**Background**

A rental firm places drink machines in shopping centres, stations and trade fairs for weeks at a time. It wants a robotic bubble tea kiosk: closed, unattended, and with the robot in full view, because watching it draws customers. A visitor orders, pays and takes a sealed cup. Between hires the kiosk is trucked, rolled over thresholds and set up by staff who did not build it. Customers lean on it, and cleaners work in a hurry.

**Goals**

- Make a drink from empty cup to sealed cup without staff: at least three cold bases, one warm base, hot water at up to 95 °C, ice and two toppings.
- Serve 150 drinks between refills.
- Keep the cold bases below 5 °C.
- The robot handles 1.5 kg at its grip.
- Let staff wash whatever touches toppings without a workshop.
- No customer can reach the moving robot, and no member of staff can reach live hazards through an open door.

**Constraints**

- 100 kiosks a year.
- Floor space 2.0 m by 1.6 m and height 2.5 m, including everything that sticks out, with doors shut. It must pass goods doors 1.6 m wide and 2.5 m high.
- At most 750 kg empty; moved inside a building without lifting gear.
- One 230 V, 16 A socket; peak draw 3500 W.
- Indoor use, IP20. Guards follow ISO 14120.
- Cups are the firm's stock item: 500 ml, 140 mm high, 90 mm over the rim, closed with film.
- Screens have VESA 100 mounts.
- A premium product, but what visitors and cleaners damage must be cheap to replace.

The designer's answer:

**What one drink asks of the robot**

A cup is caught, filled, stirred, topped, iced, sealed and set down. The grip works between 659 mm above the floor, at the pickup point, and 1095 mm, where the whisk is deepest in the cup. A full cup weighs about 0.55 kg, so the 1.5 kg rating sizes the joints.

**One arm in the middle of its stations**

A gantry is the first alternative. The topping hoppers reach 1641 mm, so its beams must run above that, with a mast long enough to reach down to 659 mm. The mast would sweep through the view. A SCARA needs about 440 mm of stroke, and its spindle rises above its arm, where the stations are. A six-axis arm on a pedestal reaches under each station from the side, so I put it at the centre.

The links are 260 mm and 281 mm (280 along, 25 offset), and the cup sits 242 mm beyond the wrist. The farthest station is the second cup dropper, 657 mm from the arm's axis. At filling height the wrist is 285 mm above the shoulder, so the cup reaches √(541² − 285²) + 242 = 702 mm.

**Torque, joint by joint**

Every joint has an AC servo and a strain wave reducer with a crossed roller bearing. J2, J3 and J5 also get a ball bearing at the opposite cheek.

- J1 lifts nothing. Stopping from 370 °/s in 0.2 s asks 1.5 × 0.783² × 32 = 29 N m for the payload alone. The reducer's 96 N m peak leaves 67 N m for the links, whose inertia has to be worked out.
- J2 sees 1.5 × 9.81 × 0.783 = 11.5 N m from the payload. With the links I estimate 46 N m against 52 rated.
- J3 sees 7.7 N m from the payload, and an estimated 18 N m in all, against 29.
- J5 holds 1.5 × 9.81 × 0.242 = 3.6 N m plus about 1.1 for the gripper and J6's drive, against 5.4. J4 holds the same 4.7 N m when the wrist is bent sideways, against 10.
- J6's axis passes through the grip. A load centred 30 mm off it asks 0.44 N m, against 3.7.

The motors are not the limit: J2's 1.27 N m × 100 is 127 N m before losses, and J5's 0.159 × 80 is 12.7. J2 to J5 have brakes. If each finger presses with the gripper's 30 N, an assumed friction of 0.5 on silicone pads holds 30 N, twice the payload's weight; that is to be tested.

**Cables through joints that turn 340 degrees and more**

J1 turns ±170° and J4 ±185°. A harness tied straight through J1's 73 mm sleeve would take all that twist in a hand's width. Instead the bundles lie side by side as a band, tied to a drum that turns and to a guard that does not. J1 winds a flat spiral of 3.75 turns and J4 a helix of four, so the cable mostly bends and hardly twists. J2, J3 and J5 have loose turns under their covers. Flexing life is still to be tested.

**Handing over the cup without opening the robot cell**

A light curtain at an open hatch would stop the arm at every pickup. I use a stainless box with two sliding doors, of which one must be shut or the arm stops. Both have a closed-loop stepper and an 8 mm screw of 4 mm lead, limited to 90 N. A sensing edge reopens the customer's shutter at a touch.

Five service doors have safety switches. Opening one stops the arm and cuts the sealer, boiler, ice maker, pickup door, dosers, droppers, whisk, boiler pump and ozone generator by contactor, not by software. The shutter has to shut again if both sliding doors stand open, so its drive hangs on a relay that only the service doors drop. This turns a closing shutter back at once and cuts its power 0.5 s later; at 80 mm/s the shutter backs off by up to 40 mm.

**A frame for the truck**

Bolted aluminium profile would be quicker to change, but its joints can work loose on the road. I weld S235 box section, mostly 40 × 40 × 2 mm, and weld the wall skins to it. The arm's four legs pass through the floor sheet and stand on the cross rails. Six levelling castors of 250 kg carry the kiosk. If four share it evenly, about 710 kg filled puts 178 kg on each.

The flat panes are 5 mm toughened glass. The curved corners, likely to be knocked, are 4 mm acrylic bent hot and held by foam tape.

**Cold, wet and sticky**

Four 17 l canisters stand in a bought refrigerator, each with its own pump. An urn holds the warm base. Six spouts, including one for hot water, end over one cup mouth, so the arm stops once for all liquids. Valves flush the drink lines with fresh water.

Each topping falls into a pocket of about 28 ml in an acetal drum, and one turn tips it out. Drum, silicone lip and hopper come off after thumb screws.

**Making a hundred a year**

- Arm base and links, except the small milled wrist: sand-cast A356 with milled seats. Die-casting tools cannot pay back at 100 a year, and milling hollow links from solid wastes most of the block. Casting asks for 1.2° of draft and walls of about 5.5 mm.
- Cabinet: laser-cut and folded sheet, DC01 with powder coat, 304 for the decks, counter and pickup box, and coated aluminium for the outer panels.
- Covers, cable drums and cams: printed PA12, which needs no tools.
- Taps, droppers and dosers: milled and turned acetal.

**Keeping within one socket**

Boiler 1500 W, arm controller 1200 W, 24 V supply 480 W, ice maker 400 W, sealer 400 W and refrigerator 120 W add up to 4100 W. A priority relay holds the boiler off while the rest draws over 7 A, so the peak is 7 × 230 + 1500, plus the refrigerator's 120, which bypass it: 3230 W. Set to 8.5 A, it would let the peak reach 3575 W. Wiring runs through a duct behind the stations and through the loft.

**Order of assembly and service**

Frame and skins are welded and coated first. Then come hatch, cold store, service bay, counter and decks; the arm, built aside, goes in through the right window opening. Control box, stations, doors, glass and outer panels follow, and the roof is screwed on last over the loft's wiring. In use, canisters come out by the lower left door and the urn by the upper one. The right window opens for cleaning.

**Check against the brief**

The model that follows doesn't have the changes asked for below yet; serving height, the dead shutter and the door locks hold up its release.

- Size: met. 1743 mm wide over fan guards and switches, about 1380 mm deep over the payment reader, 2231 mm high over the sign. It passes the goods doors end on.
- Mass: met by estimate, about 600 kg empty; to be weighed.
- Moving without lifting gear: to be tested, with ramps at thresholds. The 50 mm wheels dislike a bare one: with 100 kg each, the three at the leading end ask 2943 × 20/15 = 3900 N at a 10 mm step. Up a ramp of 1 in 10 they ask 2943/10 = 294 N and the rolling drag, so two such ramps, 1.2 m wide, must travel with the kiosk; they aren't in the model yet.
- Trucking and leaning customers: not shown. Road shocks on the welds, and tipping, have to be worked out, then tested. J1 has no brake, so the arm needs a strap or pin for the road.
- 1.5 kg: met for holding torque on the estimates above; grip and speed with full load are to be tested.
- Range of drinks: met, with four cold bases, one warm, hot water, ice and two toppings.
- 150 drinks: about 180 cups, 166 topping doses and 68 l of cold drink suffice if a drink takes one topping and sales spread evenly. The 19 l water bottle leaves only 127 ml a drink for ice, hot water and rinsing, and waste stops sales at 6 l. To be tested, and the likeliest shortfall: a drink's use must be measured, and bottle and pan sized to it.
- Below 5 °C: not shown. The refrigerator is rated for 2 to 4 °C, but pumps and valves warm it from inside and the cabinet from outside; that heat has to be worked out. The hoses outside are warm and rely on flushing, which waits until the kiosk falls idle; how soon it must come is open.
- 95 °C water: to be tested.
- Washing: met for the toppings, with thumb screws only.
- Guarding: interlocks as described; shutter force and the hold of the taped corner panes are to be tested to ISO 14120, the stopping time to ISO 13855. At that standard's 1600 mm/s a hand covers 320 mm in the arm's 0.2 s, but a cup at the second dropper is about 120 mm from the right door, and one at any dropper or doser about 200 mm from the rear doors: missed. These three doors need locks that hold until the arm stands. Wired straight to the mains terminals, boiler and ice maker would keep their power with a door open, so they hang on the guard contactor. The boiler stays hot all the same: 20 mm of foam at 0.04 W/m K adds 0.5 m² K/W to the surface's 0.125, so in air of 30 °C its case reaches 30 + 65 × 0.125/0.625 = 43 °C. A foam sleeve covers its hot hose. The sealer's head stays hot too; if a hand can reach it, which is to be worked out, it needs a cover. Missed in a second place: if the mains fail, or a stop button drops the contactor, while the shutter closes on a hand, its screw and the motor's detent hold it there. How the hand then comes free has to be worked out.
- 3500 W: met by the sum above, with the relay set to 7 A: 3230 W leaves 270 W for the tolerances of relay and boiler. Starting currents, and whether the boiler still keeps up, are to be tested.
- IP20: to be tested. The known gaps are 8 mm at most, and 10 mm in the control box's lid, against a 12.5 mm probe.
- VESA 100: met, by holes on 100 × 100 mm. Stock cup: its 90 mm rim passes the dropper's 95 mm bore; taper and the 5 mm stacking pitch are assumed, and must be measured.
- Cheap to replace: met on the flat walls from 170 mm above the floor up to 790 mm on both sides of the hatch, 735 mm to the rear of the lower door on the left and 575 mm on the right. The wall skins are welded on, so a dent in them is filled and repainted in place. Four aluminium panels of 1.5 mm, screwed on over them, take the knocks; the welded skins go on stiffening the frame. Missed below 170 mm, under the hatch, higher up and at the two rolled front corners, where the skins are bare, and on the doors. The flat parts need panels too. Covers for the corners must reach round to the uprights, and how they are held there has to be worked out. Corner panes, hatch ring and fan guards come off singly.
- Cost: not costed.

Weak spots that stay open:

- The front cross rail under the arm has no castor and spans 1617 mm. J2's 46 N m puts 192 N on it, which bends it FL³/48EI, about 1.2 mm. Teaching the stations takes out the static part; cup accuracy needs testing, and if it falls short the rail needs castors or a deeper section.
- Some inner legs stand on floor sheet between rails. Each needs a rail under it.
- The shelf, tap partition and station bridge are coated mild steel in a wet area, and the shelf has no rim or drain of its own. All three must become 304, and the shelf get both.
- The cup is served only 550 mm above the floor, low for a standing adult and within a small child's reach, and it may hold water at 95 °C. Hatch and pickup box must go up into the front window, whose sill is right above the hatch; how far, and how much of the robot they then hide, has to be worked out. A child may still reach them, so the shutter must open on a hot cup only when the buyer confirms on the order screen, which is still to be programmed.
- Two J3 motor screw holes break into the upper arm's crotch; their screws close them.

design.py (build123d, millimetres) builds the pieces and their assembly, and ends with product, the parts list, where each made piece names the folder of its shop programs. Its other words: bodies: what moves as one, the first standing still; joins: how the copies of a body hold; joints: a tree, each at 0 in the pose drawn; stops: copies that meet at the end of a range; loops: pins that close a linkage; couples: gears, screws, belts and cables; followers: pushed along until they touch; cables: drawn only; order: each copy with the way it comes from, and how far; show: about six seconds of the product at work; carries: the load of its use; yearly: how many are made in a year; spec: the ratings, loads, sizes and flows of such a product; drives: what moves each axis; tools: tool points with their payload. Part 1 of 7:

FILE: design.py
"""Robotic milk tea kiosk: a welded steel cabinet, a six-axis arm and the stations that it serves."""

import math
from collections import Counter, defaultdict, namedtuple
from contextlib import contextmanager
from functools import cache

from build123d import *


X, Y, Z = Vector(1, 0, 0), Vector(0, 1, 0), Vector(0, 0, 1)
PITCH = {3: 0.5, 4: 0.7, 5: 0.8, 6: 1.0, 8: 1.25}  # ISO metric coarse
CLEAR = {3: 3.4, 4: 4.5, 5: 5.5, 6: 6.6, 8: 9.0}
HEAD = {3: 5.5, 4: 7.0, 5: 8.5, 6: 10.0, 8: 13.0}  # ISO 4762
TAPPING_PILOT = 3.3  # for tapping screws of 4.2 in steel sheet
LEAD_IN = 0.5
EDGE_BREAK = 0.3  # on the cut edges that a hand meets
SQUEEZE, BEARING_PRESS, RING_PLAY = 0.5, 0.02, 0.02  # on the diameter: rubber in its hole, an outer ring in its seat, an inner ring on its trunnion
RING_FLOAT = 0.6  # between an inner ring and its trunnion's shoulder

# ---- Cabinet
HALF_W, HALF_D, TOP, SKIRT, CORNER_R = 850, 650, 2000, 60, 120
SKIN, SHEET, BRACKET_T = 1.5, 2, 3
TUBE, TUBE_WALL, TUBE_R, POST_DEPTH = 40, 2, 4, 20
IN_X, IN_Y = HALF_W - SKIN, HALF_D - SKIN
SIDE_X, REAR_Y = IN_X - TUBE / 2, IN_Y - TUBE / 2  # centre lines of the outer tubes
BAY_X, BAY_Y = IN_X - TUBE, IN_Y - TUBE  # their inner faces
POST_X, FRONT_UPRIGHT_X, SIDE_UPRIGHT_Y, MULLION_X, RIGHT_POST_Y = -704, 708, -508, 327, 390
FRONT_START, SIDE_START = POST_X + TUBE / 2, SIDE_UPRIGHT_Y + TUBE / 2
BASE_Z = 90  # underside of the frame
BASE_TOP = BASE_Z + TUBE
FLOOR_Z = BASE_TOP + SHEET
ROOF_Z = TOP - SKIN
SILL, HEAD_Z, RIGHT_SILL, PANE_LAP, PANE_GAP, GLASS, ACRYLIC = 816, 1726, 660, 20, 1, 5, 4
CEILING_Z = HEAD_Z - PANE_LAP + TUBE
CORNER_LEG, TAPE, TAPE_W = 24, 1, 12
SEAM_X, SEAM_Y = HALF_W - CORNER_R - CORNER_LEG, -HALF_D + CORNER_R + CORNER_LEG  # where the curved panes end
GLASS_GAP, BEAD_W, BEAD_T, LEDGE, LEDGE_X = 6, 10, 4, (80, 10, 3), (-445, 65)
ROOF_SCREW_X = (-620, 0, 620)
BAND_Z, BAND_H, BAND_T = (131, 1760), 22, 8
CROSS_Y = (SIDE_UPRIGHT_Y, -130, 110, 480)  # floor members
CASTOR_X, CASTOR_Y, CASTOR_HOLES, CASTOR_PLATE, CASTOR_PLATE_T = 580, (CROSS_Y[0], *CROSS_Y[2:]), 58, 90, 8
STUB_X = 350
SIGN_X, SIGN_Z, SIGN_D, SIGN_DEPTH, SIGN_FACE = -521, 2003, 456, 40, 3
SIGN_BOND, SIGN_BEAD = 1, 6  # silicone between rim and face, and its fillet inside
SIGN_RIM = SIGN_DEPTH - SIGN_FACE - SIGN_BOND
SIGN_SCREWS, SIGN_LEAD = [(x, z) for x in (-110, 110) for z in (-165, -75)], (0, -190)
SCREEN_X, SCREEN_Z, SCREEN_W, SCREEN_H, SCREEN_RIM = 535, 1292, 292, 510, 8  # 21.5 inch, upright
VESA = 100
READER_X, READER_Z, READER_W, READER_SCREW_X, READER_PITCH = 686, 955, 92, 664, 64
DISPLAY_X, DISPLAY_Z, DISPLAY_BACK, DISPLAY_W, DISPLAY_H, DISPLAY_T = -387, 1445, -315, 622, 370, 45  # 27 inch
LAMP_X, LAMP_Y, LAMP_L, LAMP_W, LAMP_T = -400, -445, 660, 250, 16
LAMP_SCREWS = [(x, y) for x in (-220, 220) for y in (-115, 115)]
CAMERAS, CAMERA_PITCH = ((600, -520), (720, -380)), 66
STRIP_W, STRIP_SCREWS, STRIP_PITCH, STRIP_ROWS = 38, 19, 48, 20  # two staggered rows

# Doors: the opening's width and height, and its lower edge
Door = namedtuple("Door", "width height sill")
UPPER_DOOR, LOWER_DOOR = Door(894, 812, 861), Door(837, 561, 185)
REAR_DOOR = Door(BAY_X - TUBE / 2, UPPER_DOOR.sill + UPPER_DOOR.height - BASE_TOP, BASE_TOP)
DOOR_HEAD = UPPER_DOOR.sill + UPPER_DOOR.height
UPPER_EDGE, LOWER_EDGE, RIGHT_EDGE = 526, SIDE_START + LOWER_DOOR.width, RIGHT_POST_Y - TUBE / 2  # y of the hinged edges
RIGHT_DOOR = Door(RIGHT_EDGE - SIDE_START, HEAD_Z - RIGHT_SILL - 2 * PANE_LAP, RIGHT_SILL + PANE_LAP)  # the right window opens for cleaning
RIGHT_BORDER = (44, 80, 20)  # of its frame at the hinge, at the lock, and above and below
PIVOT, HINGE_GAP, LOCK_GAP, DOOR_LIFT, DOOR_PLAY = 12, 4, 3, 2, 3.5
HINGE_PLATE_L, DOOR_EARTH, SHOULDER = 114, 34, 12
STAY_STUD, STAY_PIN, STAY_W = 90, (240, 19), 16  # from the pivot: along the door, and inward
STIFFENER_IN, STIFFENER_END = 90, 45  # from a door's sides and ends
LOCK_IN, LOCK_D, LOCK_FLATS, CAM_Y, CAM_T, CAM_L, CAM_SQUARE, WASHER_T = 45, 19, 16, 30, 4, 63, 8, 1.2
SWING = 100
UPPER_FANS, LOWER_FANS = [(204, 1394), (204, 1138)], [(174, 595), (174, 335)]  # y, z
FAN, FAN_T, FAN_HOLES, FAN_BORE, GUARD, GUARD_WIRE = 120, 38, 105, 114, 124, 1.6
STOP_BAR, STOP_L, STOP_RISE, CORNER_STOP = 10, 60, 110, 700
SWITCH, SWITCH_PITCH, SWITCH_OFF, MAGNET, MAGNET_OFF = (60, 13, 13), 44, 11, (30, 20, 8), 19
SWITCH_Z, LOWER_SWITCH_Y, SHUTTER_SWITCH = 1450, -400, (120, -575)
SWITCH_SPACER = 12  # stands the pickup door's switch level with its magnet

# Hatch
HATCH_Z, HATCH_W, HATCH_H, HATCH_R, RING_W, RING_H, RING_R, RING_T, RING_EDGE = 660, 160, 222, 12, 260, 310, 45, 15, 6
RING_SCREWS = [(x, z) for x in (-112, 112) for z in (-90, 90)]
RING_GROOVE, RING_GROOVE_DEPTH, RING_LEAD = 8, 8, (-96, 0)  # for the LED strip
HATCH_PLATE_T, HATCH_PLATE_W, HATCH_PLATE_Z, LINER_T, LINER_W = 6, 310, (215, 784), 10, 9
RAIL_X, RAIL_Z, RAIL_L, RAIL_PITCH, RAIL_SEAT, CARRIAGE_H, CARRIAGE_Z, CARRIAGE_HOLES = 135, 300, 320, 75, 3.5, 13, 580, 20  # MGN12
SHUTTER_Z, SHUTTER_TRAVEL, SHUTTER_LIP, SHUTTER_RIB = (535, 766), 240, 46, 16
EDGE_L, EDGE_W, EDGE_FOOT, EDGE_SOFT = 180, 6, 6, 18  # the shutter's sensing edge
HATCH_BACK = -IN_Y + HATCH_PLATE_T
SHUTTER_Y = HATCH_BACK + CARRIAGE_H
LIFT_Y, LIFT_Z, LIFT_LEAD, NEMA17, NUT_HOLES = -606, 276, 4, 31, 16
LIFT_SCREWS = [(x, 250) for x in (-36, 36)]
# Pickup box: a tunnel behind the hatch, whose sliding door shuts it off from the arm and the sealer before the shutter opens
PICKUP_W, PICKUP_H, PICKUP_BACK, PICKUP_WALL_T, PICKUP_WALL_X, PICKUP_TOP = 168, 224, -481, 4, (-125, 420), 808
PICKUP_Y = (SHUTTER_Y + SHEET + 3, PICKUP_BACK + CARRIAGE_H - 2)
PICKUP_DOOR_X, PICKUP_TRAVEL, PICKUP_CARRIAGE, PICKUP_SCREW_Z, PICKUP_SWITCH, PICKUP_BEAM = (-100, 115), 200, (10, 791), 700, (-109, 680), 70
GUIDE_X, GUIDE_W, GUIDE_T, GUIDE_SCREW_X = (-110, 320), 22, 10, (-95, 95, 300)
SENSOR_D, INDEX_D, INDEX_MAGNET = 12, 8, (4, 3)  # threaded barrels M12 x 1 and M8

# ---- Inside
ARM_AT = Vector(170, -10, 340)
PEDESTAL_X, PEDESTAL_T, PEDESTAL_L, PEDESTAL_W = (90, 330), 12, 300, 300
DECK_X, DECK_Y, DECK_RAIL_X, DECK_LIP = (-180, 806), (-456, 604), (-152, 778), 20
DECK_SCREW_Y = (-400, -70, 50, 570)
DECK_TOP = ARM_AT.Z + SKIN
DECK_BEARER_Y, DECK_SEAM, DECK_DRAIN, LEVEL_AT = (-330, -190, 190, 385, 540), 4, (130, 290), (240, 290)
COUNTER_Z, COUNTER_X, COUNTER_Y, COUNTER_RAIL_Y = 550, (-445, 800), (-606, -440), (-480, -170)
COUNTER_BAY = (-182, -161)  # x and y of the free corner of the sealer's bay
COUNTER_SCREW_X, COUNTER_BAY_SCREW_X = (-360, -160, 480, 720), (-360, -270)
SHELF_Z = LOWER_DOOR.sill + LOWER_DOOR.height + TUBE + SHEET
SHELF_RAIL_X, SHELF_EDGE_X, SHELF_JOG_Y, PARTITION_X, PARTITION_Y, RETURN_X, INNER_REAR = -470, -225, -135, -448, -90, -570, 606
BUTTON_X, BUTTON_Z, BUTTON_D = -550, (1172, 1198, 1224), 16
URN_AT, URN_D, URN_LID_D, URN_H, URN_TURN = (-655, -425), 272, 296, 305, 58
BRIDGE_Y, BRIDGE_Z, BRIDGE_LIP = (300, 500), 1080, 44
STATION_Y = sum(BRIDGE_Y) / 2
DUCT_DEPTH, DUCT_X, RISER_X, RISER_TOP = 60, (-300, 200), 320, 1690
DUCT_Y, DUCT_Z = BRIDGE_Y[1] + TUBE / 2, BRIDGE_Z - DUCT_DEPTH / 2
DROPPER_X, DOSER_X = (500, 684), (-40, 150)
CUP_H, CUP_RIM, CUP_TOP_R, CUP_FOOT_R, CUP_NEST, CUP_GRIP = 140, 45, 42, 28, 5, 32  # PP sealing cup 500 ml, 90 mm over the rim
DROPPER, DROPPER_H, DROPPER_LID, DROPPER_SCREWS, DROPPER_BORE, DROPPER_SOCKET = 176, 29, 8, 140, 95, 33
CAM_MODULE, CAM_TEETH, RING_TEETH, RING_GEAR_D, GEAR_Z, GEAR_T = 1.5, 16, 100, 166, 20.2, 8
CAM_CIRCLE = CAM_MODULE * (RING_TEETH - CAM_TEETH) / 2
CAM_CORE, CAM_LEDGE = CAM_CIRCLE - CUP_RIM - 0.6, CAM_CIRCLE - CUP_TOP_R - 0.6
CAM_PIN, CAM_BLADE_Z, BLADE_PLAY, DROPPER_FLOOR, CAM_HUB, CAM_HUB_Z, CAM_MAGNET, CAM_INDEX = 8, 15.7, 0.6, 4, 12, (19, 28.6), 7, 10.5
CUP_TUBE_D, CUP_TUBE_L, DROPPER_COLLAR, COLLAR_H, HOPPER_D, HOPPER_L = 100, 440, 108, 20, 90, 420
DOSER, DOSER_H, DOSER_AXIS, DOSER_BORE, DOSER_DEPTH, DOSER_PORT, DOSER_SOCKET = 120, 146, 53, 90, 100, 50, 40
DOSER_THROAT, DOSER_RELIEF, DOSER_SCREWS, DOSER_PLATE_T, HOPPER_SCREW_Z = 60, 76, 104, 4, 134
DRUM_PLAY, DRUM_END, DRUM_POCKET, DRUM_INDEX, DRUM_PIN, DRUM_PIN_Z = 0.4, -3.5, 16, 35, (3, 24), -8
DOSER_MOTOR = (42, 95, 25, 8, 35)  # diameter, length, boss, shaft, pitch of its screws
GEARMOTOR_HOLES, GEARMOTOR_SHAFT = 17, 4
TAP_Z, SPOUTS, SPOUT_PITCH, SPOUT_D, SPOUT_R, SPOUT_DROP, SPOUT_TAIL = 1075, 6, 13, 8, 24, 50, 25
TAP_BLOCK, TAP_SCREWS, HOSE_D = (18, 116, 24), 98, 10
STIRRER_Y, STIRRER_X, STIRRER_Z, STIRRER_L, STIRRER_HOLES, STIRRER_ROD, BRACKET_W = 130, -340, 1190, 150, 25, 6, 60
STIRRER_SCREWS, STIRRER_LEAD = [(y, -40) for y in (-18, 18)], (STIRRER_Y, STIRRER_Z + 90)
WHISK_L, WHISK_W, WHISK_BLADE, NOZZLE_PORT, TAP_SENSOR = 32, 16, 12, (STIRRER_Y - 30, STIRRER_Z + 80), (ARM_AT.Y, 940)
NOZZLE_TILT, NOZZLE_OUT, NOZZLE_TAB_W, NOZZLE_TAB_L = 24, 17, 26, 35  # the spray meets the whisk, and goes on along the drip tray
CHUTE_Y, CHUTE_Z, CHUTE_W, CHUTE_L, CHUTE_SLOPE, CHUTE_SIDE = 248, 1116, 56, 120, 25, 16
ICE_MOUTH, ICE_MOUTH_Z, ICE_SPOUT_L, ICE_SPOUT_SEAT, ICE_SPOUT_WALL, ICE_SPOUT_PLAY = (CHUTE_W - 8, 44, 6), CHUTE_Z + 30, 26, 15, 2, 2  # the ice maker's spout ends over the chute
CHUTE_SCREWS = [(y, -22) for y in (-14, 14)]
TRAY_AT, TRAY_L, TRAY_W, TRAY_H, TRAY_R, TRAY_EDGE, TRAY_DRAFT, TRAY_WALL = (-335, 155), 190, 490, 18, 20, 6, 5, 2
TRAY_DRAIN, DRAIN_D = (0, 215), 20
OZONE_AT, OZONE_PITCH = (400, 1500), 150  # y, z on the partition
SEALER_AT, SEALER_FEET, SEALER_TRAVEL = (-315, -315), (180, 244), 150
LIFTER_Z, LIFTER_RISE, LIFTER_T, LIFTER_RODS, LIFTER_ROD, ROLLER_D, ROLLER_Z = 44, 50, 6, 120, 8, 16, 28
FRIDGE_AT, FRIDGE_SIZE, FRIDGE_WALL, FRIDGE_PORT = (-490, 100), (510, 474, 608), 38, (-35, -40)
FRIDGE_SILL, FRIDGE_LAP = 88, 12  # its door swings out over the lower door's stay and past that door's hinge
PUMP_Y, PUMP_Z, PUMP_PITCH, PUMP_L, BARB_PITCH, BARB_Z = (-147, -49, 49, 147), 525, 72, 104, 50, 56
ICE_AT, BOILER_AT, BOTTLE_AT, PAN_AT, CONTROLLER_AT = (-624, 315), (-678, 68), (-665, -330), (200, 380), (565, -200)
BOILER, ICE_MAKER, CONTROLLER = (220, 150, 520), (328, 330, 640), (360, 400, 150)
BOILER_FEET, ICE_FEET, CONTROLLER_FEET = [(-121, 45), (-70, -88), (70, -88)], [(-175, -120), (-175, 120), (100, 178)], [(x, y) for x in (-140, 140) for y in (-212, 212)]
WATER_PUMPS, URN_PUMP, URN_VALVE, VALVE_PITCH = ((-690, -560), (-580, -560)), (-30, 1440), (-30, 1340), 48  # on the floor, for boiler and whisk; y, z behind the partition
MANIFOLD, MANIFOLD_X, MANIFOLD_PITCH, URN_VALVE_SIZE = (30, 300, 38), -100, 320, (36, 32, 64)
BOX_X, BOX_Y, BOX_W, BOX_H, BOX_D = 541, 365, 520, 458, 150
LAMP_GRID, LAMP_GRID_AT = (29, 40), (-197, 135)
STOP_BUTTONS, MAIN_SWITCH, PANEL_HOLE = ((-400, 605), (510, 1200)), (510, 880), 22  # y, z in the right skin
BOARD_W, BOARD_H, BOARD_T, BOARD_HOLES, BOARD_AT, STANDOFF = 160, 100, 1.6, (150, 90), ((-40, 155), (150, 155)), 10
BOARD_LOADS = [*(f"pump {k}" for k in range(1, 7)), "stirrer", "dropper 1", "dropper 2", "doser 1", "doser 2", "ozone", "lights", "hatch lamp"]
BOARD_PLUGS = {**{name: (19 * (k % 7 - 3), -40 if k < 7 else 40) for k, name in enumerate(BOARD_LOADS)}, "supply": (-72, 14), "bus": (-72, -14), "buttons": (72, 0)}
SECOND_BOARD = BOARD_LOADS[5:12]  # what can hurt a hand, behind the guard contactor
FIRST_BOARD = {"rinse pump": 5, "tap cup": 6, "pickup sender": 7, "pickup receiver": 8, "waste level": 9, "rinse valves": 10, "urn valve": 11}  # what it has on those channels
DIN_L, DIN_Z, DIN_SCREWS = 476, (15, -130), 460  # EN 60715, 35 mm
BOX_FEET = [(304, DECK_BEARER_Y[3]), (BOX_X, DECK_BEARER_Y[3]), (DECK_RAIL_X[1], DECK_BEARER_Y[3]), (DECK_RAIL_X[1], 490)]
BOX_LID_SCREWS = (BOX_W - 22, 380)
BOX_VENTS = [(15 * k, z) for k in range(-10, 11) for z in (-175, 175)]
PORT, SMALL_PORT, GROMMET, BOX_PORT = 60, 24, 8, (-51, 105)  # cable holes
DECK_PORT, PARTITION_PORT, RETURN_PORT, COUNTER_PORT = (430, 50), (545, 940), (-510, 930), (-390, -548)
SHELF_PORTS, CEILING_PORTS, FLOOR_PORT, LINER_PORT = ((-600, 530), (-525, -48)), ((RISER_X, DUCT_Y), (490, -565), (-320, -270), (LAMP_X, LAMP_Y), *CAMERAS), (455, 570), (525, 272)
GLAND, MAINS_D, PLUG_R, PLUG_X, FLOOR_EARTH, BOX_EARTH = 20, 10, 18, 250, (560, 570), (100, -195)
CORD_LOOP = (340, -450)  # the mains cord lies in a loop under the cabinet until it is drawn out to the socket
BAND_LEAD = 590  # y of the bands' feed on the right

# ---- Arm, in its own frame: J1 along z from the foot, the forearm toward -x
J2_Z, UPPER_ARM, OFFSET, FOREARM, FLANGE_REACH = 340, 260, 25, 280, 72
J3_Z = J2_Z + UPPER_ARM
J4_Z = J3_Z + OFFSET
DRAFT, WALL = 1.2, 5.5
FOOT_HOLES, FOOT_W, FOOT_T, BASE_H, BASE_FRONT, BASE_REAR, BASE_W, BASE_NECK, BASE_ARCH = (75, 130), 150, 12, 152, -54, 130, 146, 55, 78
BOLT_SEAT, BOLT_SEAT_Y, BOLT_SEAT_H = 50, 163, 6  # cut from the side with a T-slot cutter
BASE_SCREWS = [(x, y) for x in (-40, 116) for y in (-59, 59)]
BASE_DOWELS, FOOT_DOWELS = [(-28, 61), (104, -61)], [(0, -65), (0, 65)]
DOWEL_SLOT, DOWEL_DEPTH = (7, 5.02), 6
CONNECTORS, CONNECTOR_D = [(42, 45), (-42, 45)], 25  # y, z of power and signals; M25 x 1.5
PLATE_T = 10
HUB_Y, GAP_Y, CHEEK_Y, COVER_Y = 48, 50, 60, 94.5  # half widths at shoulder and elbow
WRIST_Y, FORK_Y, FOREARM_Y, FOREARM_COVER_Y = 33, 35, 41, 63.5
TURRET_Z, TURRET_TOP, COLLAR_D, CROTCH_Z, FORK_X = 164, 261, 104, 503, -208
ELBOW_X, ELBOW_Z, ELBOW_BOSS = (-72, 47), (555, 668), 40
ELBOW_SCREWS = [(y, z) for y in (-39, 39) for z in (590, 658)]
ELBOW_DOWELS = [(-39, 580), (39, 580)]
ROOT_X, ROOT_D, FACED_X = -84, 90, -103
WRIST_NOSE, WRIST_POCKET, WRIST_POCKET_DEPTH = 14, 43, 58
# Side outlines as chains of circles (x, z, radius); a negative radius is a hollow
TURRET_LINE = [(0, J2_Z, 55), (-135, 265, -98), (-38, 184, 13), (42, 221, 50), (95, 301, -45)]
HUB_LINE = [(0, J2_Z, 53), (173, 370, -118), (41, 466, 44), (-128, 470, -124)]
UPPER_ARM_LINE = [(0, J3_Z, 55), (-128, 478, -120), (41, 466, 49), (-10, 500, 100)]
FOREARM_LINE = [(-FOREARM, J4_Z, 42), (-190, 385, -205), (-116, 594, 12), (-116, 655, 12)]
# Cover screws (x, z, direction of the notch)
TURRET_NOTCHES = [(-32, 282, 190), (-41, 180, 225), (86, 221, 0)]
UPPER_ARM_NOTCHES = [(-17, 539, 208), (-2, 466, 180), (62, 560, 40)]
FOREARM_NOTCHES = [(-228, 661, 90), (-228, 593, 275), (-124, 661, 90), (-124, 589, 255)]
# Rear of the elbow: x, half width, lowest and highest z
ELBOW_COVER_ROWS = [(47, 48, 555, 668), (58, 47, 556, 664), (68, 44, 559, 656), (77, 38, 565, 644), (84, 28, 577, 627)]

# Strain wave units with crossed roller output bearings
Gear = namedtuple("Gear", "nose nose_l flange flange_l circle screw sunk out ring out_circle out_screw web shaft bore pulley_z")
SIZE_20 = Gear(72, 24, 93, 14, 82, 5, 6, 56, 11, 40, 5, 8, 30, 21, 39)
SIZE_17 = Gear(63, 22, 79, 13, 71, 4, 5, 48, 10, 34, 4, 6, 25, 19, 37)
SIZE_14 = Gear(56, 18, 73, 12, 65, 3, 4, 44, 9, 28, 3, 6, 20, 14, 32)
FLAT_14 = Gear(48, 12, 66, 10, 57, 3, 3.5, 34, 8, 22, 3, 7.5, 8, 0, 23)
TOOL_14 = FLAT_14._replace(out_circle=28, shaft=20, bore=8.02)
TOOL_CAM_Z, TOOL_HUB_SCREW, TOOL_SHAFT_WAY = 14, (0, 11), 9  # J6's wave generator slides onto the motor's shaft, and has a set screw in its hub
NOSE_BACK, PILOT_DEPTH, FLANGE_ANGLES = 3, 2, (72, 108, 162, 198, 252, 288)
INPUT_BEARING = (14, 3.5)  # MR148; two carry the input shaft of J5's unit
# AC servo motors
Servo = namedtuple("Servo", "frame stator brake encoder core core_l shaft shaft_l pilot circle screw flange_t")
SERVO_400 = Servo(60, 71, 27, 20, 32, 42, 14, 30, 50, 70, 5, 7)
SERVO_200 = SERVO_400._replace(stator=53, core_l=24)
SERVO_100 = Servo(40, 50, 27, 17, 20, 28, 8, 20, 30, 46, 3, 5)
SERVO_50 = SERVO_100._replace(stator=38, core_l=16)
SERVO_PLUG, SOCKET_DEPTH = (14, 7, 12), 6
# Toothed belts
Belt = namedtuple("Belt", "pitch teeth radius width back screw")
HTD_5M, HTD_3M = Belt(5, 30, 23.3, 12, 1.7, 4), Belt(3, 32, 14.9, 7, 1.2, 3)
MOTOR_PLATE_T = {60: 5, 40: 4}
MOTOR_SCREWS = {60: [(x, y) for x in (-38, 38) for y in (-10, 10)], 40: [(-26, 0), (26, 0)]}
SPACER = {"J1": 40, "J4": 30}
SLEEVES = {"J1": (19, 16, 26, 63), "J4": (13, 10.6, 18, 50)}  # seat, bore, head, length past the output face
SLEEVE_RELIEF, SLEEVE_SLOT = 0.6, 4  # the shank under the seat's size; width and depth of the slot that drives the cable drum
# The harness crosses J1 as a flat spiral and J4 as a helix: a band of bundles, tied to a drum on the sleeve and to a guard round it
Winding = namedtuple("Winding", "bundles turns lead hand bore shift wall tie screw")
WINDINGS = {"J1": Winding(6, 3.75, 0, 1, 88, 0, 2, 33, 4), "J4": Winding(3, 4, 14, -1, 51, 5.5, 1.2, 14, 3)}
BUNDLE, HELIX_SLACK = 4, 0.4  # at zero the helix stands this part of the way from drum to guard
LEAD_OUT, LEAD_RUN, LEAD_RISE = ((0, 0, 2), (-12, -17, 21)), 15, 32  # a bundle's corners past the sleeve's end, and its last run to the drum's tie
LEAD_SIDE = -40  # the bundles on this side of the sleeve leave first
REEL_D, REEL_WALL, REEL_HUB, REEL_JOURNAL, REEL_WINDOW, REEL_WELL = 28, 2, 7, 4, (165, 340), (42, 7)  # the cable drums, and the well under J1's
REEL_FIT, REEL_PLAY, REEL_FLOAT, REEL_LID_GAP = 0.3, 0.8, 0.8, 1.5  # on the sleeve, on the guard's journal, endwise, and round J1's flange
GUARD_EARS, GUARD_EAR_T = {"J1": [(42, -39), (42, 39)], "J4": [(-32, -26), (-32, 26)]}, 3
TIE_W, TIE_T, TIE_SEAT = 3.6, 1, 2.5  # a cable tie's strap, and the wall that it goes round
# It crosses J2, J3 and J5 in loose turns under the cable covers: from a clip on the cheek, round the trunnion and into its bush
Slack = namedtuple("Slack", "bundles heading hand run turns radius pitch height rise eye")
SLACK = {"J2": Slack(5, -68, -1, 60, 3, 43, 5, 13, 0, 10), "J3": Slack(4, -135, 1, 66, 3, 43, 5, 15, 0, 10), "J5": Slack(1, 160, 1, 56, 3.25, 36, 3, 9.5, 2.7, 7)}
SLACK_CURL = 135  # how much further round than its turns a bundle goes down into the bush
CLAMP_D, CLAMP_T, CLAMP_W, CLAMP_SCREW, CLIP_Z = 9.5, 1.2, 10, (0, -11), 5  # a P-clip round the bundles; a lone bundle's height in its clip
# Second supports: thin ball bearings 6810 and 6806 on hollow trunnions
Support = namedtuple("Support", "bore outside width pilot shoulder way flange flange_t circle screw reach")
BIG_SUPPORT = Support(50, 65, 7, 54, 61, 38, 78, 6, 67, 4, CHEEK_Y - HUB_Y)
SMALL_SUPPORT = Support(30, 42, 7, 33, 39, 22, 56, 4, 47, 3, FOREARM_Y - WRIST_Y)
ZERO_PIN, ZERO_HOLES = 6, {"J2": (0, -44), "J3": (0, -44), "J5": (-23, -23)}  # a gauge pin through cheek and link sets the joint's zero
# Tool: ISO 9409-1-31.5-4-M5
FLANGE_D, FLANGE_T, FLANGE_CIRCLE, FLANGE_PILOT, DOWEL = 40, 8, 31.5, 20, 5
TOOL_DOWEL = (FLANGE_CIRCLE / 2, 0)
ADAPTER_D, ADAPTER_T, GRIPPER_PILOT, ADAPTER_SCREWS = 64, 9, 16, [(x, y) for x in (-23, 23) for y in (-12, 12)]
GRIPPER_L, JAW_L, JAW_Y, JAW_TRAVEL, FINGER_H, FINGER_T, FINGER_WRAP, PAD = 88, 22, 10, 11, 20, 7, 32, 2
FINGER_SCREWS, FINGER_KNEE, PINION_D, TOOL_REACH = (6, 16), 145, 8, 170
GRIP_R = CUP_TOP_R - (CUP_TOP_R - CUP_FOOT_R) * CUP_GRIP / CUP_H


def frame(at, z=Z, x=None):
    z = Vector(z)
    return Location(Plane(Vector(at), Vector(x) if x else (X if abs(z.X) < 0.9 else Z), z))


def below(z, x, centres):
    """A motor's axis, a belt's centre distance under a joint."""
    return z - math.sqrt(centres**2 - x**2)


# Each drive: its reducer's frame (at the output face, z toward the input), its motor's frame (at the flange, z along the shaft), and the links before and after
Drive = namedtuple("Drive", "at motor gear servo belt ratio on moves")
DRIVES = {
    "J1": Drive(frame((0, 0, BASE_H + SIZE_20.nose_l), -Z), frame((85, 0, BASE_H - SPACER["J1"] - MOTOR_PLATE_T[60]), Z, Y), SIZE_20, SERVO_400._replace(brake=0), HTD_5M, 80, "cabinet", "turret"),
    "J2": Drive(frame((0, SIZE_20.nose_l - CHEEK_Y, J2_Z), -Y), frame((42, -CHEEK_Y, below(J2_Z, 42, 125)), -Y, Z), SIZE_20, SERVO_400, HTD_5M, 100, "turret", "upper arm"),
    "J3": Drive(frame((0, SIZE_17.nose_l - CHEEK_Y, J3_Z), -Y), frame((40, -CHEEK_Y, below(J3_Z, 40, 140)), -Y, Z), SIZE_17, SERVO_200, HTD_5M, 80, "upper arm", "elbow"),
    "J4": Drive(frame((ELBOW_X[0] - SIZE_14.nose_l, 0, J4_Z), X), frame((ELBOW_X[0] + SPACER["J4"] + MOTOR_PLATE_T[40], 0, J4_Z - 42), -X, Y), SIZE_14, SERVO_100, HTD_3M, 100, "elbow", "forearm"),
    "J5": Drive(frame((-FOREARM, FLAT_14.nose_l - FOREARM_Y, J4_Z), -Y), frame((102 - FOREARM, -FOREARM_Y, J4_Z), -Y, Z), FLAT_14, SERVO_50, HTD_3M, 80, "forearm", "wrist"),
    "J6": Drive(frame((FLANGE_T - FOREARM - FLANGE_REACH, 0, J4_Z), X), frame((FLANGE_T - FOREARM - FLANGE_REACH + TOOL_14.nose_l + TOOL_14.flange_l, 0, J4_Z), -X), TOOL_14, SERVO_50._replace(brake=0), None, 50, "wrist", "tool"),
}
SUPPORTS = {"J2": (frame((0, CHEEK_Y, J2_Z), Y), BIG_SUPPORT), "J3": (frame((0, CHEEK_Y, J3_Z), Y), BIG_SUPPORT), "J5": (frame((-FOREARM, FOREARM_Y, J4_Z), Y), SMALL_SUPPORT)}
SLACK_AT = {joint: SUPPORTS[joint][0] * Rot(0, 0, s.heading) for joint, s in SLACK.items()}  # x along the run from the clip to the turns
CLIP_AT = {joint: SLACK_AT[joint] * Pos(-s.run, -s.hand * s.radius) for joint, s in SLACK.items()}
WINDING_AT = {"J1": DRIVES["J1"].at, "J4": DRIVES["J4"].at * Rot(0, 0, 180)}  # x toward the motor, the way that the band leaves the guard
GUARD_FACE = {"J1": SIZE_20.nose_l + SPACER["J1"], "J4": ELBOW_X[1] - DRIVES["J4"].at.position.X}  # where the ears bear
GUARD_SCREWS = {joint: [(at * Pos(*p)).position for p in GUARD_EARS[joint]] for joint, at in WINDING_AT.items()}
TOOL = frame((-FOREARM - FLANGE_REACH, 0, J4_Z), -X)  # the flange's face; its x points up
WRIST_FRONT = DRIVES["J6"].motor.position.X
CUP_X = ARM_AT.X - FOREARM - FLANGE_REACH - TOOL_REACH


# ---------------------------------------------------------------- Sketches and features


def polar(radius, degrees):
    return radius * math.cos(math.radians(degrees)), radius * math.sin(math.radians(degrees))


def around(diameter, count, start=None):
    """Points on a bolt circle, half a step off the axes unless start is given."""
    return [polar(diameter / 2, (180 / count if start is None else start) + 360 * k / count) for k in range(count)]


def square(across, other=None):
    return [(x * across / 2, y * (other or across) / 2) for x in (-1, 1) for y in (-1, 1)]


def outline(*corners):
    """A face in XY through corners (x, y) or (x, y, radius)."""
    points, spans = [Vector(c[0], c[1]) for c in corners], []
    for k, (p, corner) in enumerate(zip(points, corners)):
        radius = corner[2] if len(corner) > 2 else 0
        a, b = (points[k - 1] - p).normalized(), (points[(k + 1) % len(points)] - p).normalized()
        half = math.radians(a.get_angle(b)) / 2
        back = radius / math.tan(half) if radius else 0
        spans.append((p + a * back, p + (a + b).normalized() * (radius / math.sin(half) - radius) if radius else None, p + b * back))
    edges = [Edge.make_three_point_arc(*s) for s in spans if s[1]]
    edges += [Edge.make_line(s[2], t[0]) for s, t in zip(spans, spans[1:] + spans[:1]) if (s[2] - t[0]).length > 1e-6]
    face = Face(Wire(edges))
    return face if face.normal_at().Z > 0 else -face


def rect(x0, x1, y0, y1, radius=0):
    return outline((x0, y0, radius), (x1, y0, radius), (x1, y1, radius), (x0, y1, radius))


def centred(width, height, radius=0, at=(0, 0)):
    return rect(at[0] - width / 2, at[0] + width / 2, at[1] - height / 2, at[1] + height / 2, radius)


def disc(diameter, at=(0, 0)):
    return Face(Wire.make_circle(diameter / 2, Plane((*at, 0))))


def chain(circles, grow=0):
    """A face whose edge runs anticlockwise round circles (x, y, radius), as a belt would."""
    circles = [(Vector(x, y), r + grow) for x, y, r in circles]
    ways = [math.atan2((q - p).Y, (q - p).X) - math.acos((r - s) / (q - p).length) for (p, r), (q, s) in zip(circles, circles[1:] + circles[:1])]
    on = lambda k, way: circles[k % len(circles)][0] + Vector(math.cos(way), math.sin(way)) * circles[k % len(circles)][1]
    edges = []
    for k, (_, radius) in enumerate(circles):
        sweep = (ways[k] - ways[k - 1]) % math.tau - (math.tau if radius < 0 else 0)
        edges += [Edge.make_three_point_arc(on(k, ways[k - 1]), on(k, ways[k - 1] + sweep / 2), on(k, ways[k])), Edge.make_line(on(k, ways[k]), on(k + 1, ways[k]))]
    return Face(Wire(edges))


def sector(inner, outer, start, end):
    arcs = [Edge.make_three_point_arc(*(polar(r, a) for a in (start, (start + end) / 2, end))) for r in (inner, outer)]
    face = Face(Wire([*arcs, *(Edge.make_line(polar(inner, a), polar(outer, a)) for a in (start, end))]))
    return face if face.normal_at().Z > 0 else -face


def teeth(count, tip, root, thicker):
    """Involute teeth of CAM_MODULE at 20 degrees, the first on +x; tip and root in modules."""
    pitch = CAM_MODULE * count / 2
    base, involute = pitch * math.cos(math.radians(20)), lambda a: math.tan(a) - a
    half = lambda r: math.degrees(math.pi / 2 / count + thicker / 2 / pitch + involute(math.radians(20)) - involute(math.acos(min(base / r, 1))))
    radii, edges = (pitch - root * CAM_MODULE, pitch, pitch + tip * CAM_MODULE), []
    for k in range(count):
        rise, fall = ([polar(r, 360 * k / count + side * half(r)) for r in radii] for side in (-1, 1))
        edges += [Edge.make_three_point_arc(*rise), Edge.make_line(rise[2], fall[2]), Edge.make_three_point_arc(*fall[::-1]), Edge.make_line(fall[0], polar(radii[0], 360 * (k + 1) / count - half(radii[0])))]
    return Face(Wire(edges))


HERE, FLAT_ON, SIDE_ON = Location(), Location(Plane.XZ), Location(Plane.YZ)  # FLAT_ON: x, z sketches, raised toward -y; SIDE_ON: y, z sketches, toward +x


def raise_(sketches, z0, z1, at=HERE, mode=Mode.ADD):
    """Extrudes sketches from z0 to z1 of a frame."""
    sketches = sketches if isinstance(sketches, list) else [sketches]
    extrude([at * Pos(0, 0, z0) * s for s in sketches], z1 - z0, dir=Plane(at).z_dir, mode=mode)


def sink(sketches, z0, z1, at=HERE):
    raise_(sketches, z0, z1, at, Mode.SUBTRACT)


def holes(diameter, points, z0, z1, at=HERE):
    sink([disc(diameter, p) for p in points], z0, z1, at)


def tapped(size, points, z0, z1, at=HERE):
    """Blind threads from z0 to z1, drilled three pitches further."""
    holes(size, points, z0, z1, at)
    holes(size - PITCH[size], points, z1, z1 + math.copysign(3 * PITCH[size], z1 - z0), at)


def turned(*corners, at=HERE, mode=Mode.ADD):
    """Revolves corners (diameter, z) or (diameter, z, radius) about a frame's z."""
    revolve(at * FLAT_ON * outline(*((c[0] / 2, *c[1:]) for c in corners)), Axis(at.position, Plane(at).z_dir), mode=mode)


def seat(diameter, mouth, floor, at):
    """A bore with a lead-in at its mouth."""
    lead = math.copysign(LEAD_IN, floor - mouth)
    turned((0, mouth), (diameter + 2 * LEAD_IN, mouth), (diameter, mouth + lead), (diameter, floor), (0, floor), at=at, mode=Mode.SUBTRACT)


def flange(a, b, t, height, angle=90, radius=None, down=False, at=HERE):
    """Bends a leg from the edge a to b of a sheet that lies on XY to the left of it; at 90 degrees it ends height from the sheet's far face."""
    radius, a, b = radius or t, Vector(*a), Vector(*b)
    leg, turn, flip = height - radius - t, math.radians(angle), (lambda v: t - v) if down else (lambda v: v)
    on = lambda r, w, run=0: (r * math.sin(w) + run * math.cos(w), flip(radius + t - r * math.cos(w) + run * math.sin(w)))
    edges = [Edge.make_three_point_arc(*(on(r, w) for w in (0, turn / 2, turn))) for r in (radius, radius + t)]
    path = [on(radius, turn), on(radius, turn, leg), on(radius + t, turn, leg), on(radius + t, turn)]
    edges += [Edge.make_line(p, q) for p, q in [*zip(path, path[1:]), (on(radius, 0), on(radius + t, 0))]]
    along = (b - a).normalized()
    raise_(Face(Wire(edges)), a.dot(along) - b.dot(along), 0, at * frame(a, -along, along.cross(Z)))


def tray(width, height, depth, t):
    """A sheet about the origin with four legs bent up."""
    x, y = width / 2 - 2 * t, height / 2 - 2 * t
    raise_(centred(2 * x, 2 * y), 0, t)
    corners = [(-x, -y), (x, -y), (x, y), (-x, y)]
    for a, b in zip(corners, corners[1:] + corners[:1]):
        flange(a, b, t, depth)


def plate(shape, t, *cuts):
    """A flat piece on XY, less its holes and windows."""
    with BuildPart() as part:
        raise_(shape, 0, t)
        if cuts:
            sink(list(cuts), 0, t)
    return part.part


def deburred(blank, size):
    """A sheet piece with its outline and openings broken on both faces; its round holes are covered by what sits in them."""
    with BuildPart() as part:
        add(blank)
        cut = [f for f in part.faces() if 2 * f.area / f.outer_wire().length < SKIN]
        rims = Counter(e for f in cut for e in f.edges() if not e.is_closed and e.length > 2 * SKIN)
        if size:
            chamfer([e for e, count in rims.items() if count == 1], size)
    return part.part


def discs(diameter, points, at=(0, 0)):
    return [disc(diameter, (at[0] + x, at[1] + y)) for x, y in points]


def drafted(sketch, half, edge=0):
    """A side outline drawn out to both sides of the parting y = 0, with its draft and a round edge."""
    with BuildPart() as part:
        extrude(FLAT_ON * sketch, half, both=True, taper=DRAFT)
        if edge:
            sides = part.faces().filter_by(Plane.XZ)
            fillet([e for f in sides for e in f.edges()], edge)
    return part.part


def cored(sketch, half, edge=3):
    """A side outline as part of a core, with round edges."""
    with BuildPart() as part:
        extrude(FLAT_ON * sketch, half, both=True)
        fillet([e for f in part.faces().filter_by(Plane.XZ) for e in f.edges()], edge)
    return part.part


def grown(half):
    """How much wider than at its side a casting is at the parting."""
    return half * math.tan(math.radians(DRAFT))


# ---------------------------------------------------------------- Arm: seats that the joints share


def reducer_seat(joint, wall):
    """The pilot bore and threads that take a reducer's flange."""
    drive = DRIVES[joint]
    gear = drive.gear
    seat(gear.nose, gear.nose_l, gear.nose_l - wall, drive.at)
    holes(gear.screw, around(gear.circle, 8), gear.nose_l, gear.nose_l - wall, drive.at)


def output_seat(joint, depth):
    """The recess, pilot and web of the link that a reducer's output carries."""
    drive = DRIVES[joint]
    gear = drive.gear
    holes(gear.nose + 3, [(0, 0)], depth, PILOT_DEPTH, drive.at)
    seat(gear.out, PILOT_DEPTH, 0, drive.at)
    holes(CLEAR[gear.out_screw], around(gear.out_circle, 8), 0, -gear.web, drive.at)
    if joint in SLEEVES:
        holes(SLEEVES[joint][0], [(0, 0)], 0, -gear.web, drive.at)


def motor_window(joint, grow=0):
    size = DRIVES[joint].servo.frame
    return centred(size + 5 + 2 * grow, size + 4 + 2 * grow, 6.5)


def motor_seat(joint):
    drive = DRIVES[joint]
    tapped(4, MOTOR_SCREWS[drive.servo.frame], 0, -8, drive.motor)


def trunnion_seat(joint, wall):
    at, support = SUPPORTS[joint]
    seat(support.pilot, 0, -wall, at)
    holes(support.screw, around(support.circle, 4), 0, -wall, at)
    holes(ZERO_PIN, [ZERO_HOLES[joint]], 0, -wall, at)


def bearing_seat(joint, depth):
    at, support = SUPPORTS[joint]
    seat(support.outside - BEARING_PRESS, -support.reach, -support.reach - support.width, at)
    holes(support.shoulder, [(0, 0)], -support.reach - support.width, -support.reach - depth, at)
    holes(ZERO_PIN, [ZERO_HOLES[joint]], -support.reach, -support.reach - ZERO_PIN, at)


def dowel_slot(spots):
    """For the second of two dowels: it points at the first, and takes up the error in their distance."""
    first, second = (Vector(spot) for spot in spots)
    return frame(second, Z, second - first) * centred(*DOWEL_SLOT, DOWEL_SLOT[1] / 2)


def dowel_seats(spots, z0, at=HERE):
    sink([disc(DOWEL, spots[0]), dowel_slot(spots)], z0, z0 + DOWEL_DEPTH, at)


def cover_threads(notches, size, half, depth):
    for side in (1, -1):
        tapped(size, [n[:2] for n in notches], side * half, side * (half - depth), FLAT_ON)


# ---------------------------------------------------------------- Arm: castings, each as a skin less its room; stock is what the mill takes off


def base_plan(inset=0, half=BASE_W / 2):
    """Front and rear lean away from the parting y = 0."""
    front, rear, lean = BASE_FRONT + inset, BASE_REAR - inset, grown(half)
    return outline((front, 0), (front + lean, inset - half, 22 - inset), (rear - lean, inset - half, 12 - inset), (rear, 0), (rear - lean, half - inset, 12 - inset), (front + lean, half - inset, 22 - inset))


def arches(grow=0):
    """The hollows over the foot bolts."""
    floor = -FOOT_T if grow else FOOT_T + 1.6
    with BuildPart() as part:
        for side in (1, -1):
            line = outline((BASE_FRONT - 20, floor + 0.5), (58 + grow, floor + 0.5), (46 + grow, BASE_ARCH + grow, 30 + grow), (BASE_FRONT - 20, BASE_ARCH + grow))
            wide = outline((BASE_FRONT - 20, floor), (68 + grow, floor), (56 + grow, BASE_ARCH + 22 + grow, 40 + grow), (BASE_FRONT - 20, BASE_ARCH + 22 + grow))
            loft([FLAT_ON * Pos(0, 0, side * (BASE_NECK - grow)) * line, FLAT_ON * Pos(0, 0, side * (FOOT_W / 2 + 1 - grow)) * wide], ruled=True)
    return part.part


@cache
def base_skin(stock=0):
    with BuildPart() as part:
        raise_(base_plan(), FOOT_T, BASE_H + stock)
        add(arches(), mode=Mode.SUBTRACT)
        raise_(base_plan(half=FOOT_W / 2), -stock, FOOT_T)
    return part.part


@cache
def base_room():
    with BuildPart() as part:
        raise_(base_plan(WALL), -40, BASE_H + 40)
        add(arches(WALL), mode=Mode.SUBTRACT)
        sink([centred(24, 24, 8, (x + math.copysign(4, x), y + math.copysign(4, y))) for x, y in BASE_SCREWS], BASE_H - 20, BASE_H + 40)
        sink([centred(24, 24, 8, (x + math.copysign(4, x), y + math.copysign(2, y))) for x, y in BASE_DOWELS], BASE_H - 12, BASE_H + 40)
        sink(discs(CONNECTOR_D + 14, CONNECTORS), BASE_REAR - 10, BASE_REAR, SIDE_ON)
    return part.part

@cache
def make_arm_base():
    with BuildPart() as part:
        add(base_skin())
        add(base_room(), mode=Mode.SUBTRACT)
        holes(BOLT_SEAT, square(FOOT_HOLES[0], BOLT_SEAT_Y), FOOT_T, FOOT_T + BOLT_SEAT_H)
        holes(CLEAR[8], square(*FOOT_HOLES), 0, FOOT_T)
        tapped(5, BASE_SCREWS, BASE_H, BASE_H - 12)
        holes(DOWEL, BASE_DOWELS, BASE_H, BASE_H - 5)
        dowel_seats(FOOT_DOWELS, 0)
        holes(CONNECTOR_D + 9, CONNECTORS, BASE_REAR, BASE_REAR - 2, SIDE_ON)
        holes(CONNECTOR_D, CONNECTORS, BASE_REAR - 2, BASE_REAR - 10, SIDE_ON)
    return part.part


TURRET_WEB = DRIVES["J1"].at.position.Z + SIZE_20.web
PLUG_D = {"J1": 50, "J4": 36}  # driver ways to the output screws
TURRET_GAP = outline((-80, 205), (-28, TURRET_TOP, 10), (130, TURRET_TOP), (130, 440), (-80, 440))
TURRET_HOLLOW = outline((-40, TURRET_WEB + 2, 4), (68, TURRET_WEB + 2, 6), (86, 205, 20), (86, 240, 20), (74, TURRET_TOP - WALL, 6), (-25, TURRET_TOP - WALL, 6), (-31, 245, 6))
TURRET_WINDOW = rect(-22, 76, 189, 255, 8)


@cache
def turret_skin(stock=0):
    with BuildPart() as part:
        add(drafted(chain(TURRET_LINE, grown(CHEEK_Y)), CHEEK_Y + stock))
        turned((0, TURRET_Z - stock), (COLLAR_D, TURRET_Z - stock), (COLLAR_D, TURRET_WEB + 2, 5), (0, TURRET_WEB + 4))
    return part.part


@cache
def turret_room():
    with BuildPart() as part:
        add(cored(TURRET_GAP, GAP_Y))
        add(cored(TURRET_HOLLOW, GAP_Y))
        raise_(TURRET_WINDOW, -CHEEK_Y - 30, 0, FLAT_ON)
        raise_(motor_window("J2"), -20, 30, DRIVES["J2"].motor)
    return part.part


@cache
def make_turret():
    with BuildPart() as part:
        add(turret_skin())
        add(turret_room(), mode=Mode.SUBTRACT)
        output_seat("J1", DRIVES["J1"].at.position.Z - TURRET_Z)
        holes(PLUG_D["J1"], [(0, 0)], TURRET_WEB, TURRET_TOP)
        reducer_seat("J2", CHEEK_Y - GAP_Y)
        motor_seat("J2")
        trunnion_seat("J2", CHEEK_Y - GAP_Y)
        holes(4, [CLAMP_SCREW], 0, GAP_Y - CHEEK_Y, CLIP_AT["J2"])
        cover_threads(TURRET_NOTCHES, 4, CHEEK_Y, 9.2)
    return part.part


UPPER_ARM_GAP = outline((-90, 430), (-8, 484), (6, CROTCH_Z, 8), (130, CROTCH_Z), (130, 700), (-90, 700))
UPPER_ARM_WINDOW = rect(8, 72, 426, 497, 14)
CROTCH_T = 4.5
UPPER_ARM_NOOK = outline((41, 470), (83, 470), (83, CROTCH_Z - CROTCH_T, 8), (41, CROTCH_Z - CROTCH_T))  # keeps the wall even under the crotch
UPPER_ARM_RIB = rect(-7, 7, J2_Z - 60, J2_Z - 37, 4)  # feeds J2's web from the riser across the hub


@cache
def upper_arm_skin(stock=0):
    with BuildPart() as part:
        add(drafted(chain(UPPER_ARM_LINE, grown(CHEEK_Y)), CHEEK_Y + stock))
        add(drafted(chain(HUB_LINE, grown(HUB_Y)), HUB_Y, 5))
    return part.part


@cache
def upper_arm_room():
    with BuildPart() as part:
        add(cored(chain(HUB_LINE, 1 - WALL), HUB_Y - 5))
        raise_(disc(86, UPPER_ARM_LINE[2][:2]), -GAP_Y, GAP_Y, FLAT_ON)
        sink(rect(-90, 130, CROTCH_Z - CROTCH_T, 700), -CHEEK_Y, CHEEK_Y, FLAT_ON)
        raise_(UPPER_ARM_NOOK, -GAP_Y, GAP_Y, FLAT_ON)
        turned((0, -SIZE_20.web + 2), (54, -SIZE_20.web + 2, 4), (88, 1, 4), (88, 20), (0, 20), at=DRIVES["J2"].at * Pos(0, 0, -4), mode=Mode.SUBTRACT)
        sink(disc(BIG_SUPPORT.outside + 13), -BIG_SUPPORT.reach - 11, 0, SUPPORTS["J2"][0])
        sink(UPPER_ARM_RIB, -HUB_Y, HUB_Y, FLAT_ON)
        raise_(disc(BIG_SUPPORT.shoulder - 5), -30, 20, SUPPORTS["J2"][0])
        raise_(UPPER_ARM_WINDOW, -CHEEK_Y - 30, 0, FLAT_ON)
        raise_(motor_window("J3"), -30, 30, DRIVES["J3"].motor)
        add(cored(UPPER_ARM_GAP, GAP_Y))
    return part.part


@cache
def make_upper_arm():
    with BuildPart() as part:
        add(upper_arm_skin())
        add(upper_arm_room(), mode=Mode.SUBTRACT)
        output_seat("J2", HUB_Y + DRIVES["J2"].at.position.Y)
        holes(PLUG_D["J1"], [(0, 0)], -SIZE_20.web, -SIZE_20.web - 4, DRIVES["J2"].at)
        bearing_seat("J2", 11)
        reducer_seat("J3", CHEEK_Y - GAP_Y)
        motor_seat("J3")
        trunnion_seat("J3", CHEEK_Y - GAP_Y)
        holes(4, [CLAMP_SCREW], 0, GAP_Y - CHEEK_Y, CLIP_AT["J3"])
        cover_threads(UPPER_ARM_NOTCHES, 4, CHEEK_Y, 9.2)
    return part.part


def elbow_section(half=HUB_Y, low=ELBOW_Z[0], high=ELBOW_Z[1], inset=0):
    """In y and z: a flat back and a round chin, both leaning away from the parting."""
    half, low, high, lean = half - inset, low + inset, high - inset, grown(half)
    top, chin = max(10 + (HUB_Y - half - inset) * 0.6 - inset, 3), min(28, half + inset - 8) - inset
    return outline((0, low), (half, low + lean, chin), (half, high - lean, top), (0, high), (-half, high - lean, top), (-half, low + lean, chin))


@cache
def elbow_skin(stock=0):
    with BuildPart() as part:
        raise_(elbow_section(), ELBOW_X[0] - stock, ELBOW_X[1] + stock, SIDE_ON)
        add(drafted(disc(2 * ELBOW_BOSS + 2, (0, J3_Z)), HUB_Y))
    return part.part


@cache
def elbow_room():
    with BuildPart() as part:
        raise_(elbow_section(inset=5), ELBOW_X[0] - 40, ELBOW_X[1] + 40, SIDE_ON)
        bosses = [centred(20, 16, 5, (y + math.copysign(4, y), z + 2 * (z > J4_Z))) for y, z in ELBOW_SCREWS]
        sink(bosses, ELBOW_X[0] - 40, ELBOW_X[0] + 16, SIDE_ON)
        sink([centred(20, 22, 5, (y + math.copysign(4, y), z + 4)) for y, z in ELBOW_DOWELS], ELBOW_X[0] - 40, ELBOW_X[0] + 10, SIDE_ON)
        sink(bosses, ELBOW_X[1] - 14, ELBOW_X[1] + 40, SIDE_ON)
        sink([centred(24, 16, 5, (y + math.copysign(6, y), z + 3)) for _, y, z in GUARD_SCREWS["J4"]], ELBOW_X[1] - 11, ELBOW_X[1] + 40, SIDE_ON)  # for the cable guard
        sink(disc(2 * ELBOW_BOSS - 6), -SIZE_17.web - 1.5, 20, DRIVES["J3"].at)
        sink(disc(2 * ELBOW_BOSS - 4), -BIG_SUPPORT.reach - 11, 0, SUPPORTS["J3"][0])
        raise_(disc(BIG_SUPPORT.shoulder - 5), -30, 20, SUPPORTS["J3"][0])
    return part.part


@cache
def make_elbow():
    with BuildPart() as part:
        add(elbow_skin())
        add(elbow_room(), mode=Mode.SUBTRACT)
        output_seat("J3", HUB_Y + DRIVES["J3"].at.position.Y)
        holes(SIZE_17.out_circle + 10, [(0, 0)], -SIZE_17.web, -SIZE_17.web - 4, DRIVES["J3"].at)
        bearing_seat("J3", 11)
        tapped(4, ELBOW_SCREWS, ELBOW_X[0], ELBOW_X[0] + 9, SIDE_ON)
        holes(DOWEL, ELBOW_DOWELS, ELBOW_X[0], ELBOW_X[0] + 5, SIDE_ON)
        tapped(4, ELBOW_SCREWS, ELBOW_X[1], ELBOW_X[1] - 8, SIDE_ON)
        tapped(WINDINGS["J4"].screw, [(y, z) for _, y, z in GUARD_SCREWS["J4"]], ELBOW_X[1], ELBOW_X[1] - 7, SIDE_ON)
    return part.part


FOREARM_WEB = DRIVES["J4"].at.position.X - SIZE_14.web
FOREARM_GAP = outline((-360, 550), (FORK_X - 14, 550), (FORK_X, J4_Z - 26, 20), (FORK_X, J4_Z + 26, 20), (FORK_X + 14, 700), (-360, 700))  # the upper lip leans away from the gripper's adapter and lead
FOREARM_WINDOW = rect(-200, -134, J4_Z - 24, J4_Z + 24, 8)


@cache
def forearm_skin(stock=0, root=0):
    with BuildPart() as part:
        add(drafted(chain(FOREARM_LINE, grown(FOREARM_Y)), FOREARM_Y + stock))
        turned((0, ROOT_X + root), (ROOT_D, ROOT_X + root), (ROOT_D, FACED_X + 6, 8), (ROOT_D - 18, FACED_X - 6), (0, FACED_X - 8), at=frame((0, 0, J4_Z), X))
    return part.part


@cache
def forearm_room():
    with BuildPart() as part:
        add(cored(FOREARM_GAP, FORK_Y))
        add(cored(rect(FORK_X + WALL, -110, J4_Z - 30, J4_Z + 33, 8), FORK_Y, 2))
        turned((0, FOREARM_WEB - 2), (62, FOREARM_WEB - 2, 4), (56, -120), (0, -120), at=frame((0, 0, J4_Z), X))
        raise_(FOREARM_WINDOW, -FOREARM_Y - 30, 0, FLAT_ON)
        raise_(motor_window("J5"), -20, 30, DRIVES["J5"].motor)
    return part.part


@cache
def make_forearm():
    with BuildPart() as part:
        add(forearm_skin())
        add(forearm_room(), mode=Mode.SUBTRACT)
        output_seat("J4", ROOT_X - DRIVES["J4"].at.position.X)
        holes(PLUG_D["J4"], [(0, J4_Z)], FOREARM_WEB, FORK_X, SIDE_ON)
        reducer_seat("J5", FOREARM_Y - FORK_Y)
        motor_seat("J5")
        trunnion_seat("J5", FOREARM_Y - FORK_Y)
        cover_threads(FOREARM_NOTCHES, 3, FOREARM_Y, 7)
    return part.part


# ---------------------------------------------------------------- Arm: milled, turned and printed pieces

WRIST_LINE = outline((WRIST_FRONT, J4_Z - WRIST_Y), (WRIST_Y - FOREARM, J4_Z - WRIST_Y, WRIST_Y), (WRIST_Y - FOREARM, J4_Z + WRIST_Y, WRIST_Y), (WRIST_FRONT, J4_Z + WRIST_Y))


@cache
def make_wrist():
    front = DRIVES["J6"].motor
    with BuildPart() as part:
        raise_(WRIST_LINE, -WRIST_Y, WRIST_Y, FLAT_ON)
        sink(centred(100, 100) - disc(2 * WRIST_Y - 1), 0, -WRIST_NOSE, front)
        sink(centred(WRIST_POCKET, WRIST_POCKET, 6.5), 0, -WRIST_POCKET_DEPTH, front)
        tapped(3, around(TOOL_14.circle, 8), 0, -7, front)
        output_seat("J5", WRIST_Y + DRIVES["J5"].at.position.Y)
        holes(6, around(FLAT_14.out_circle, 8), -FLAT_14.web, FLAT_14.sunk - FLAT_14.web, DRIVES["J5"].at)
        bearing_seat("J5", WRIST_Y - 10)
    return part.part


@cache
def make_j1_plate():
    drive = DRIVES["J1"]
    with BuildPart() as part:
        raise_(base_plan(), BASE_H, BASE_H + PLATE_T)
        reducer_seat("J1", PLATE_T)
        tapped(4, [tuple((drive.motor * Pos(*p)).position)[:2] for p in MOTOR_SCREWS[60]], BASE_H, BASE_H + 6)
        tapped(WINDINGS["J1"].screw, [(x, y) for x, y, _ in GUARD_SCREWS["J1"]], BASE_H, BASE_H + 6)
        holes(CLEAR[5], BASE_SCREWS, BASE_H, BASE_H + PLATE_T)
        dowel_seats(BASE_DOWELS, BASE_H)
        holes(10, BASE_SCREWS, BASE_H + PLATE_T, BASE_H + PLATE_T - 5)
    return part.part


@cache
def make_j4_plate():
    drive, face = DRIVES["J4"], ELBOW_X[0] - PLATE_T
    with BuildPart() as part:
        raise_(elbow_section(), face, ELBOW_X[0], SIDE_ON)
        reducer_seat("J4", PLATE_T)
        tapped(4, [tuple((drive.motor * Pos(*p)).position)[1:] for p in MOTOR_SCREWS[40]], ELBOW_X[0], ELBOW_X[0] - 6, SIDE_ON)
        holes(CLEAR[4], ELBOW_SCREWS, face, ELBOW_X[0], SIDE_ON)
        holes(8, ELBOW_SCREWS, face, face + 5, SIDE_ON)
        dowel_seats(ELBOW_DOWELS, ELBOW_X[0] - DOWEL_DEPTH, SIDE_ON)
    return part.part


def motor_plate(servo, shape, slot_angle):
    """Its slots let the motor tension the belt."""
    slots = [Pos(*p) * Rot(0, 0, slot_angle) * centred(7, CLEAR[4], CLEAR[4] / 2) for p in MOTOR_SCREWS[servo.frame]]
    return plate(shape, MOTOR_PLATE_T[servo.frame], disc(servo.pilot + 0.2), *discs(servo.screw, around(servo.circle, 4)), *slots)


LARGE_MOTOR_PLATE = disc(90) & centred(100, 62)
SMALL_MOTOR_PLATE = outline((-32, -6, 3), (-21, -21, 3), (21, -21, 3), (32, -6, 3), (32, 6, 3), (21, 21, 3), (-21, 21, 3), (-32, 6, 3))


@cache
def make_base_motor_plate():
    return motor_plate(SERVO_400, LARGE_MOTOR_PLATE, 90)
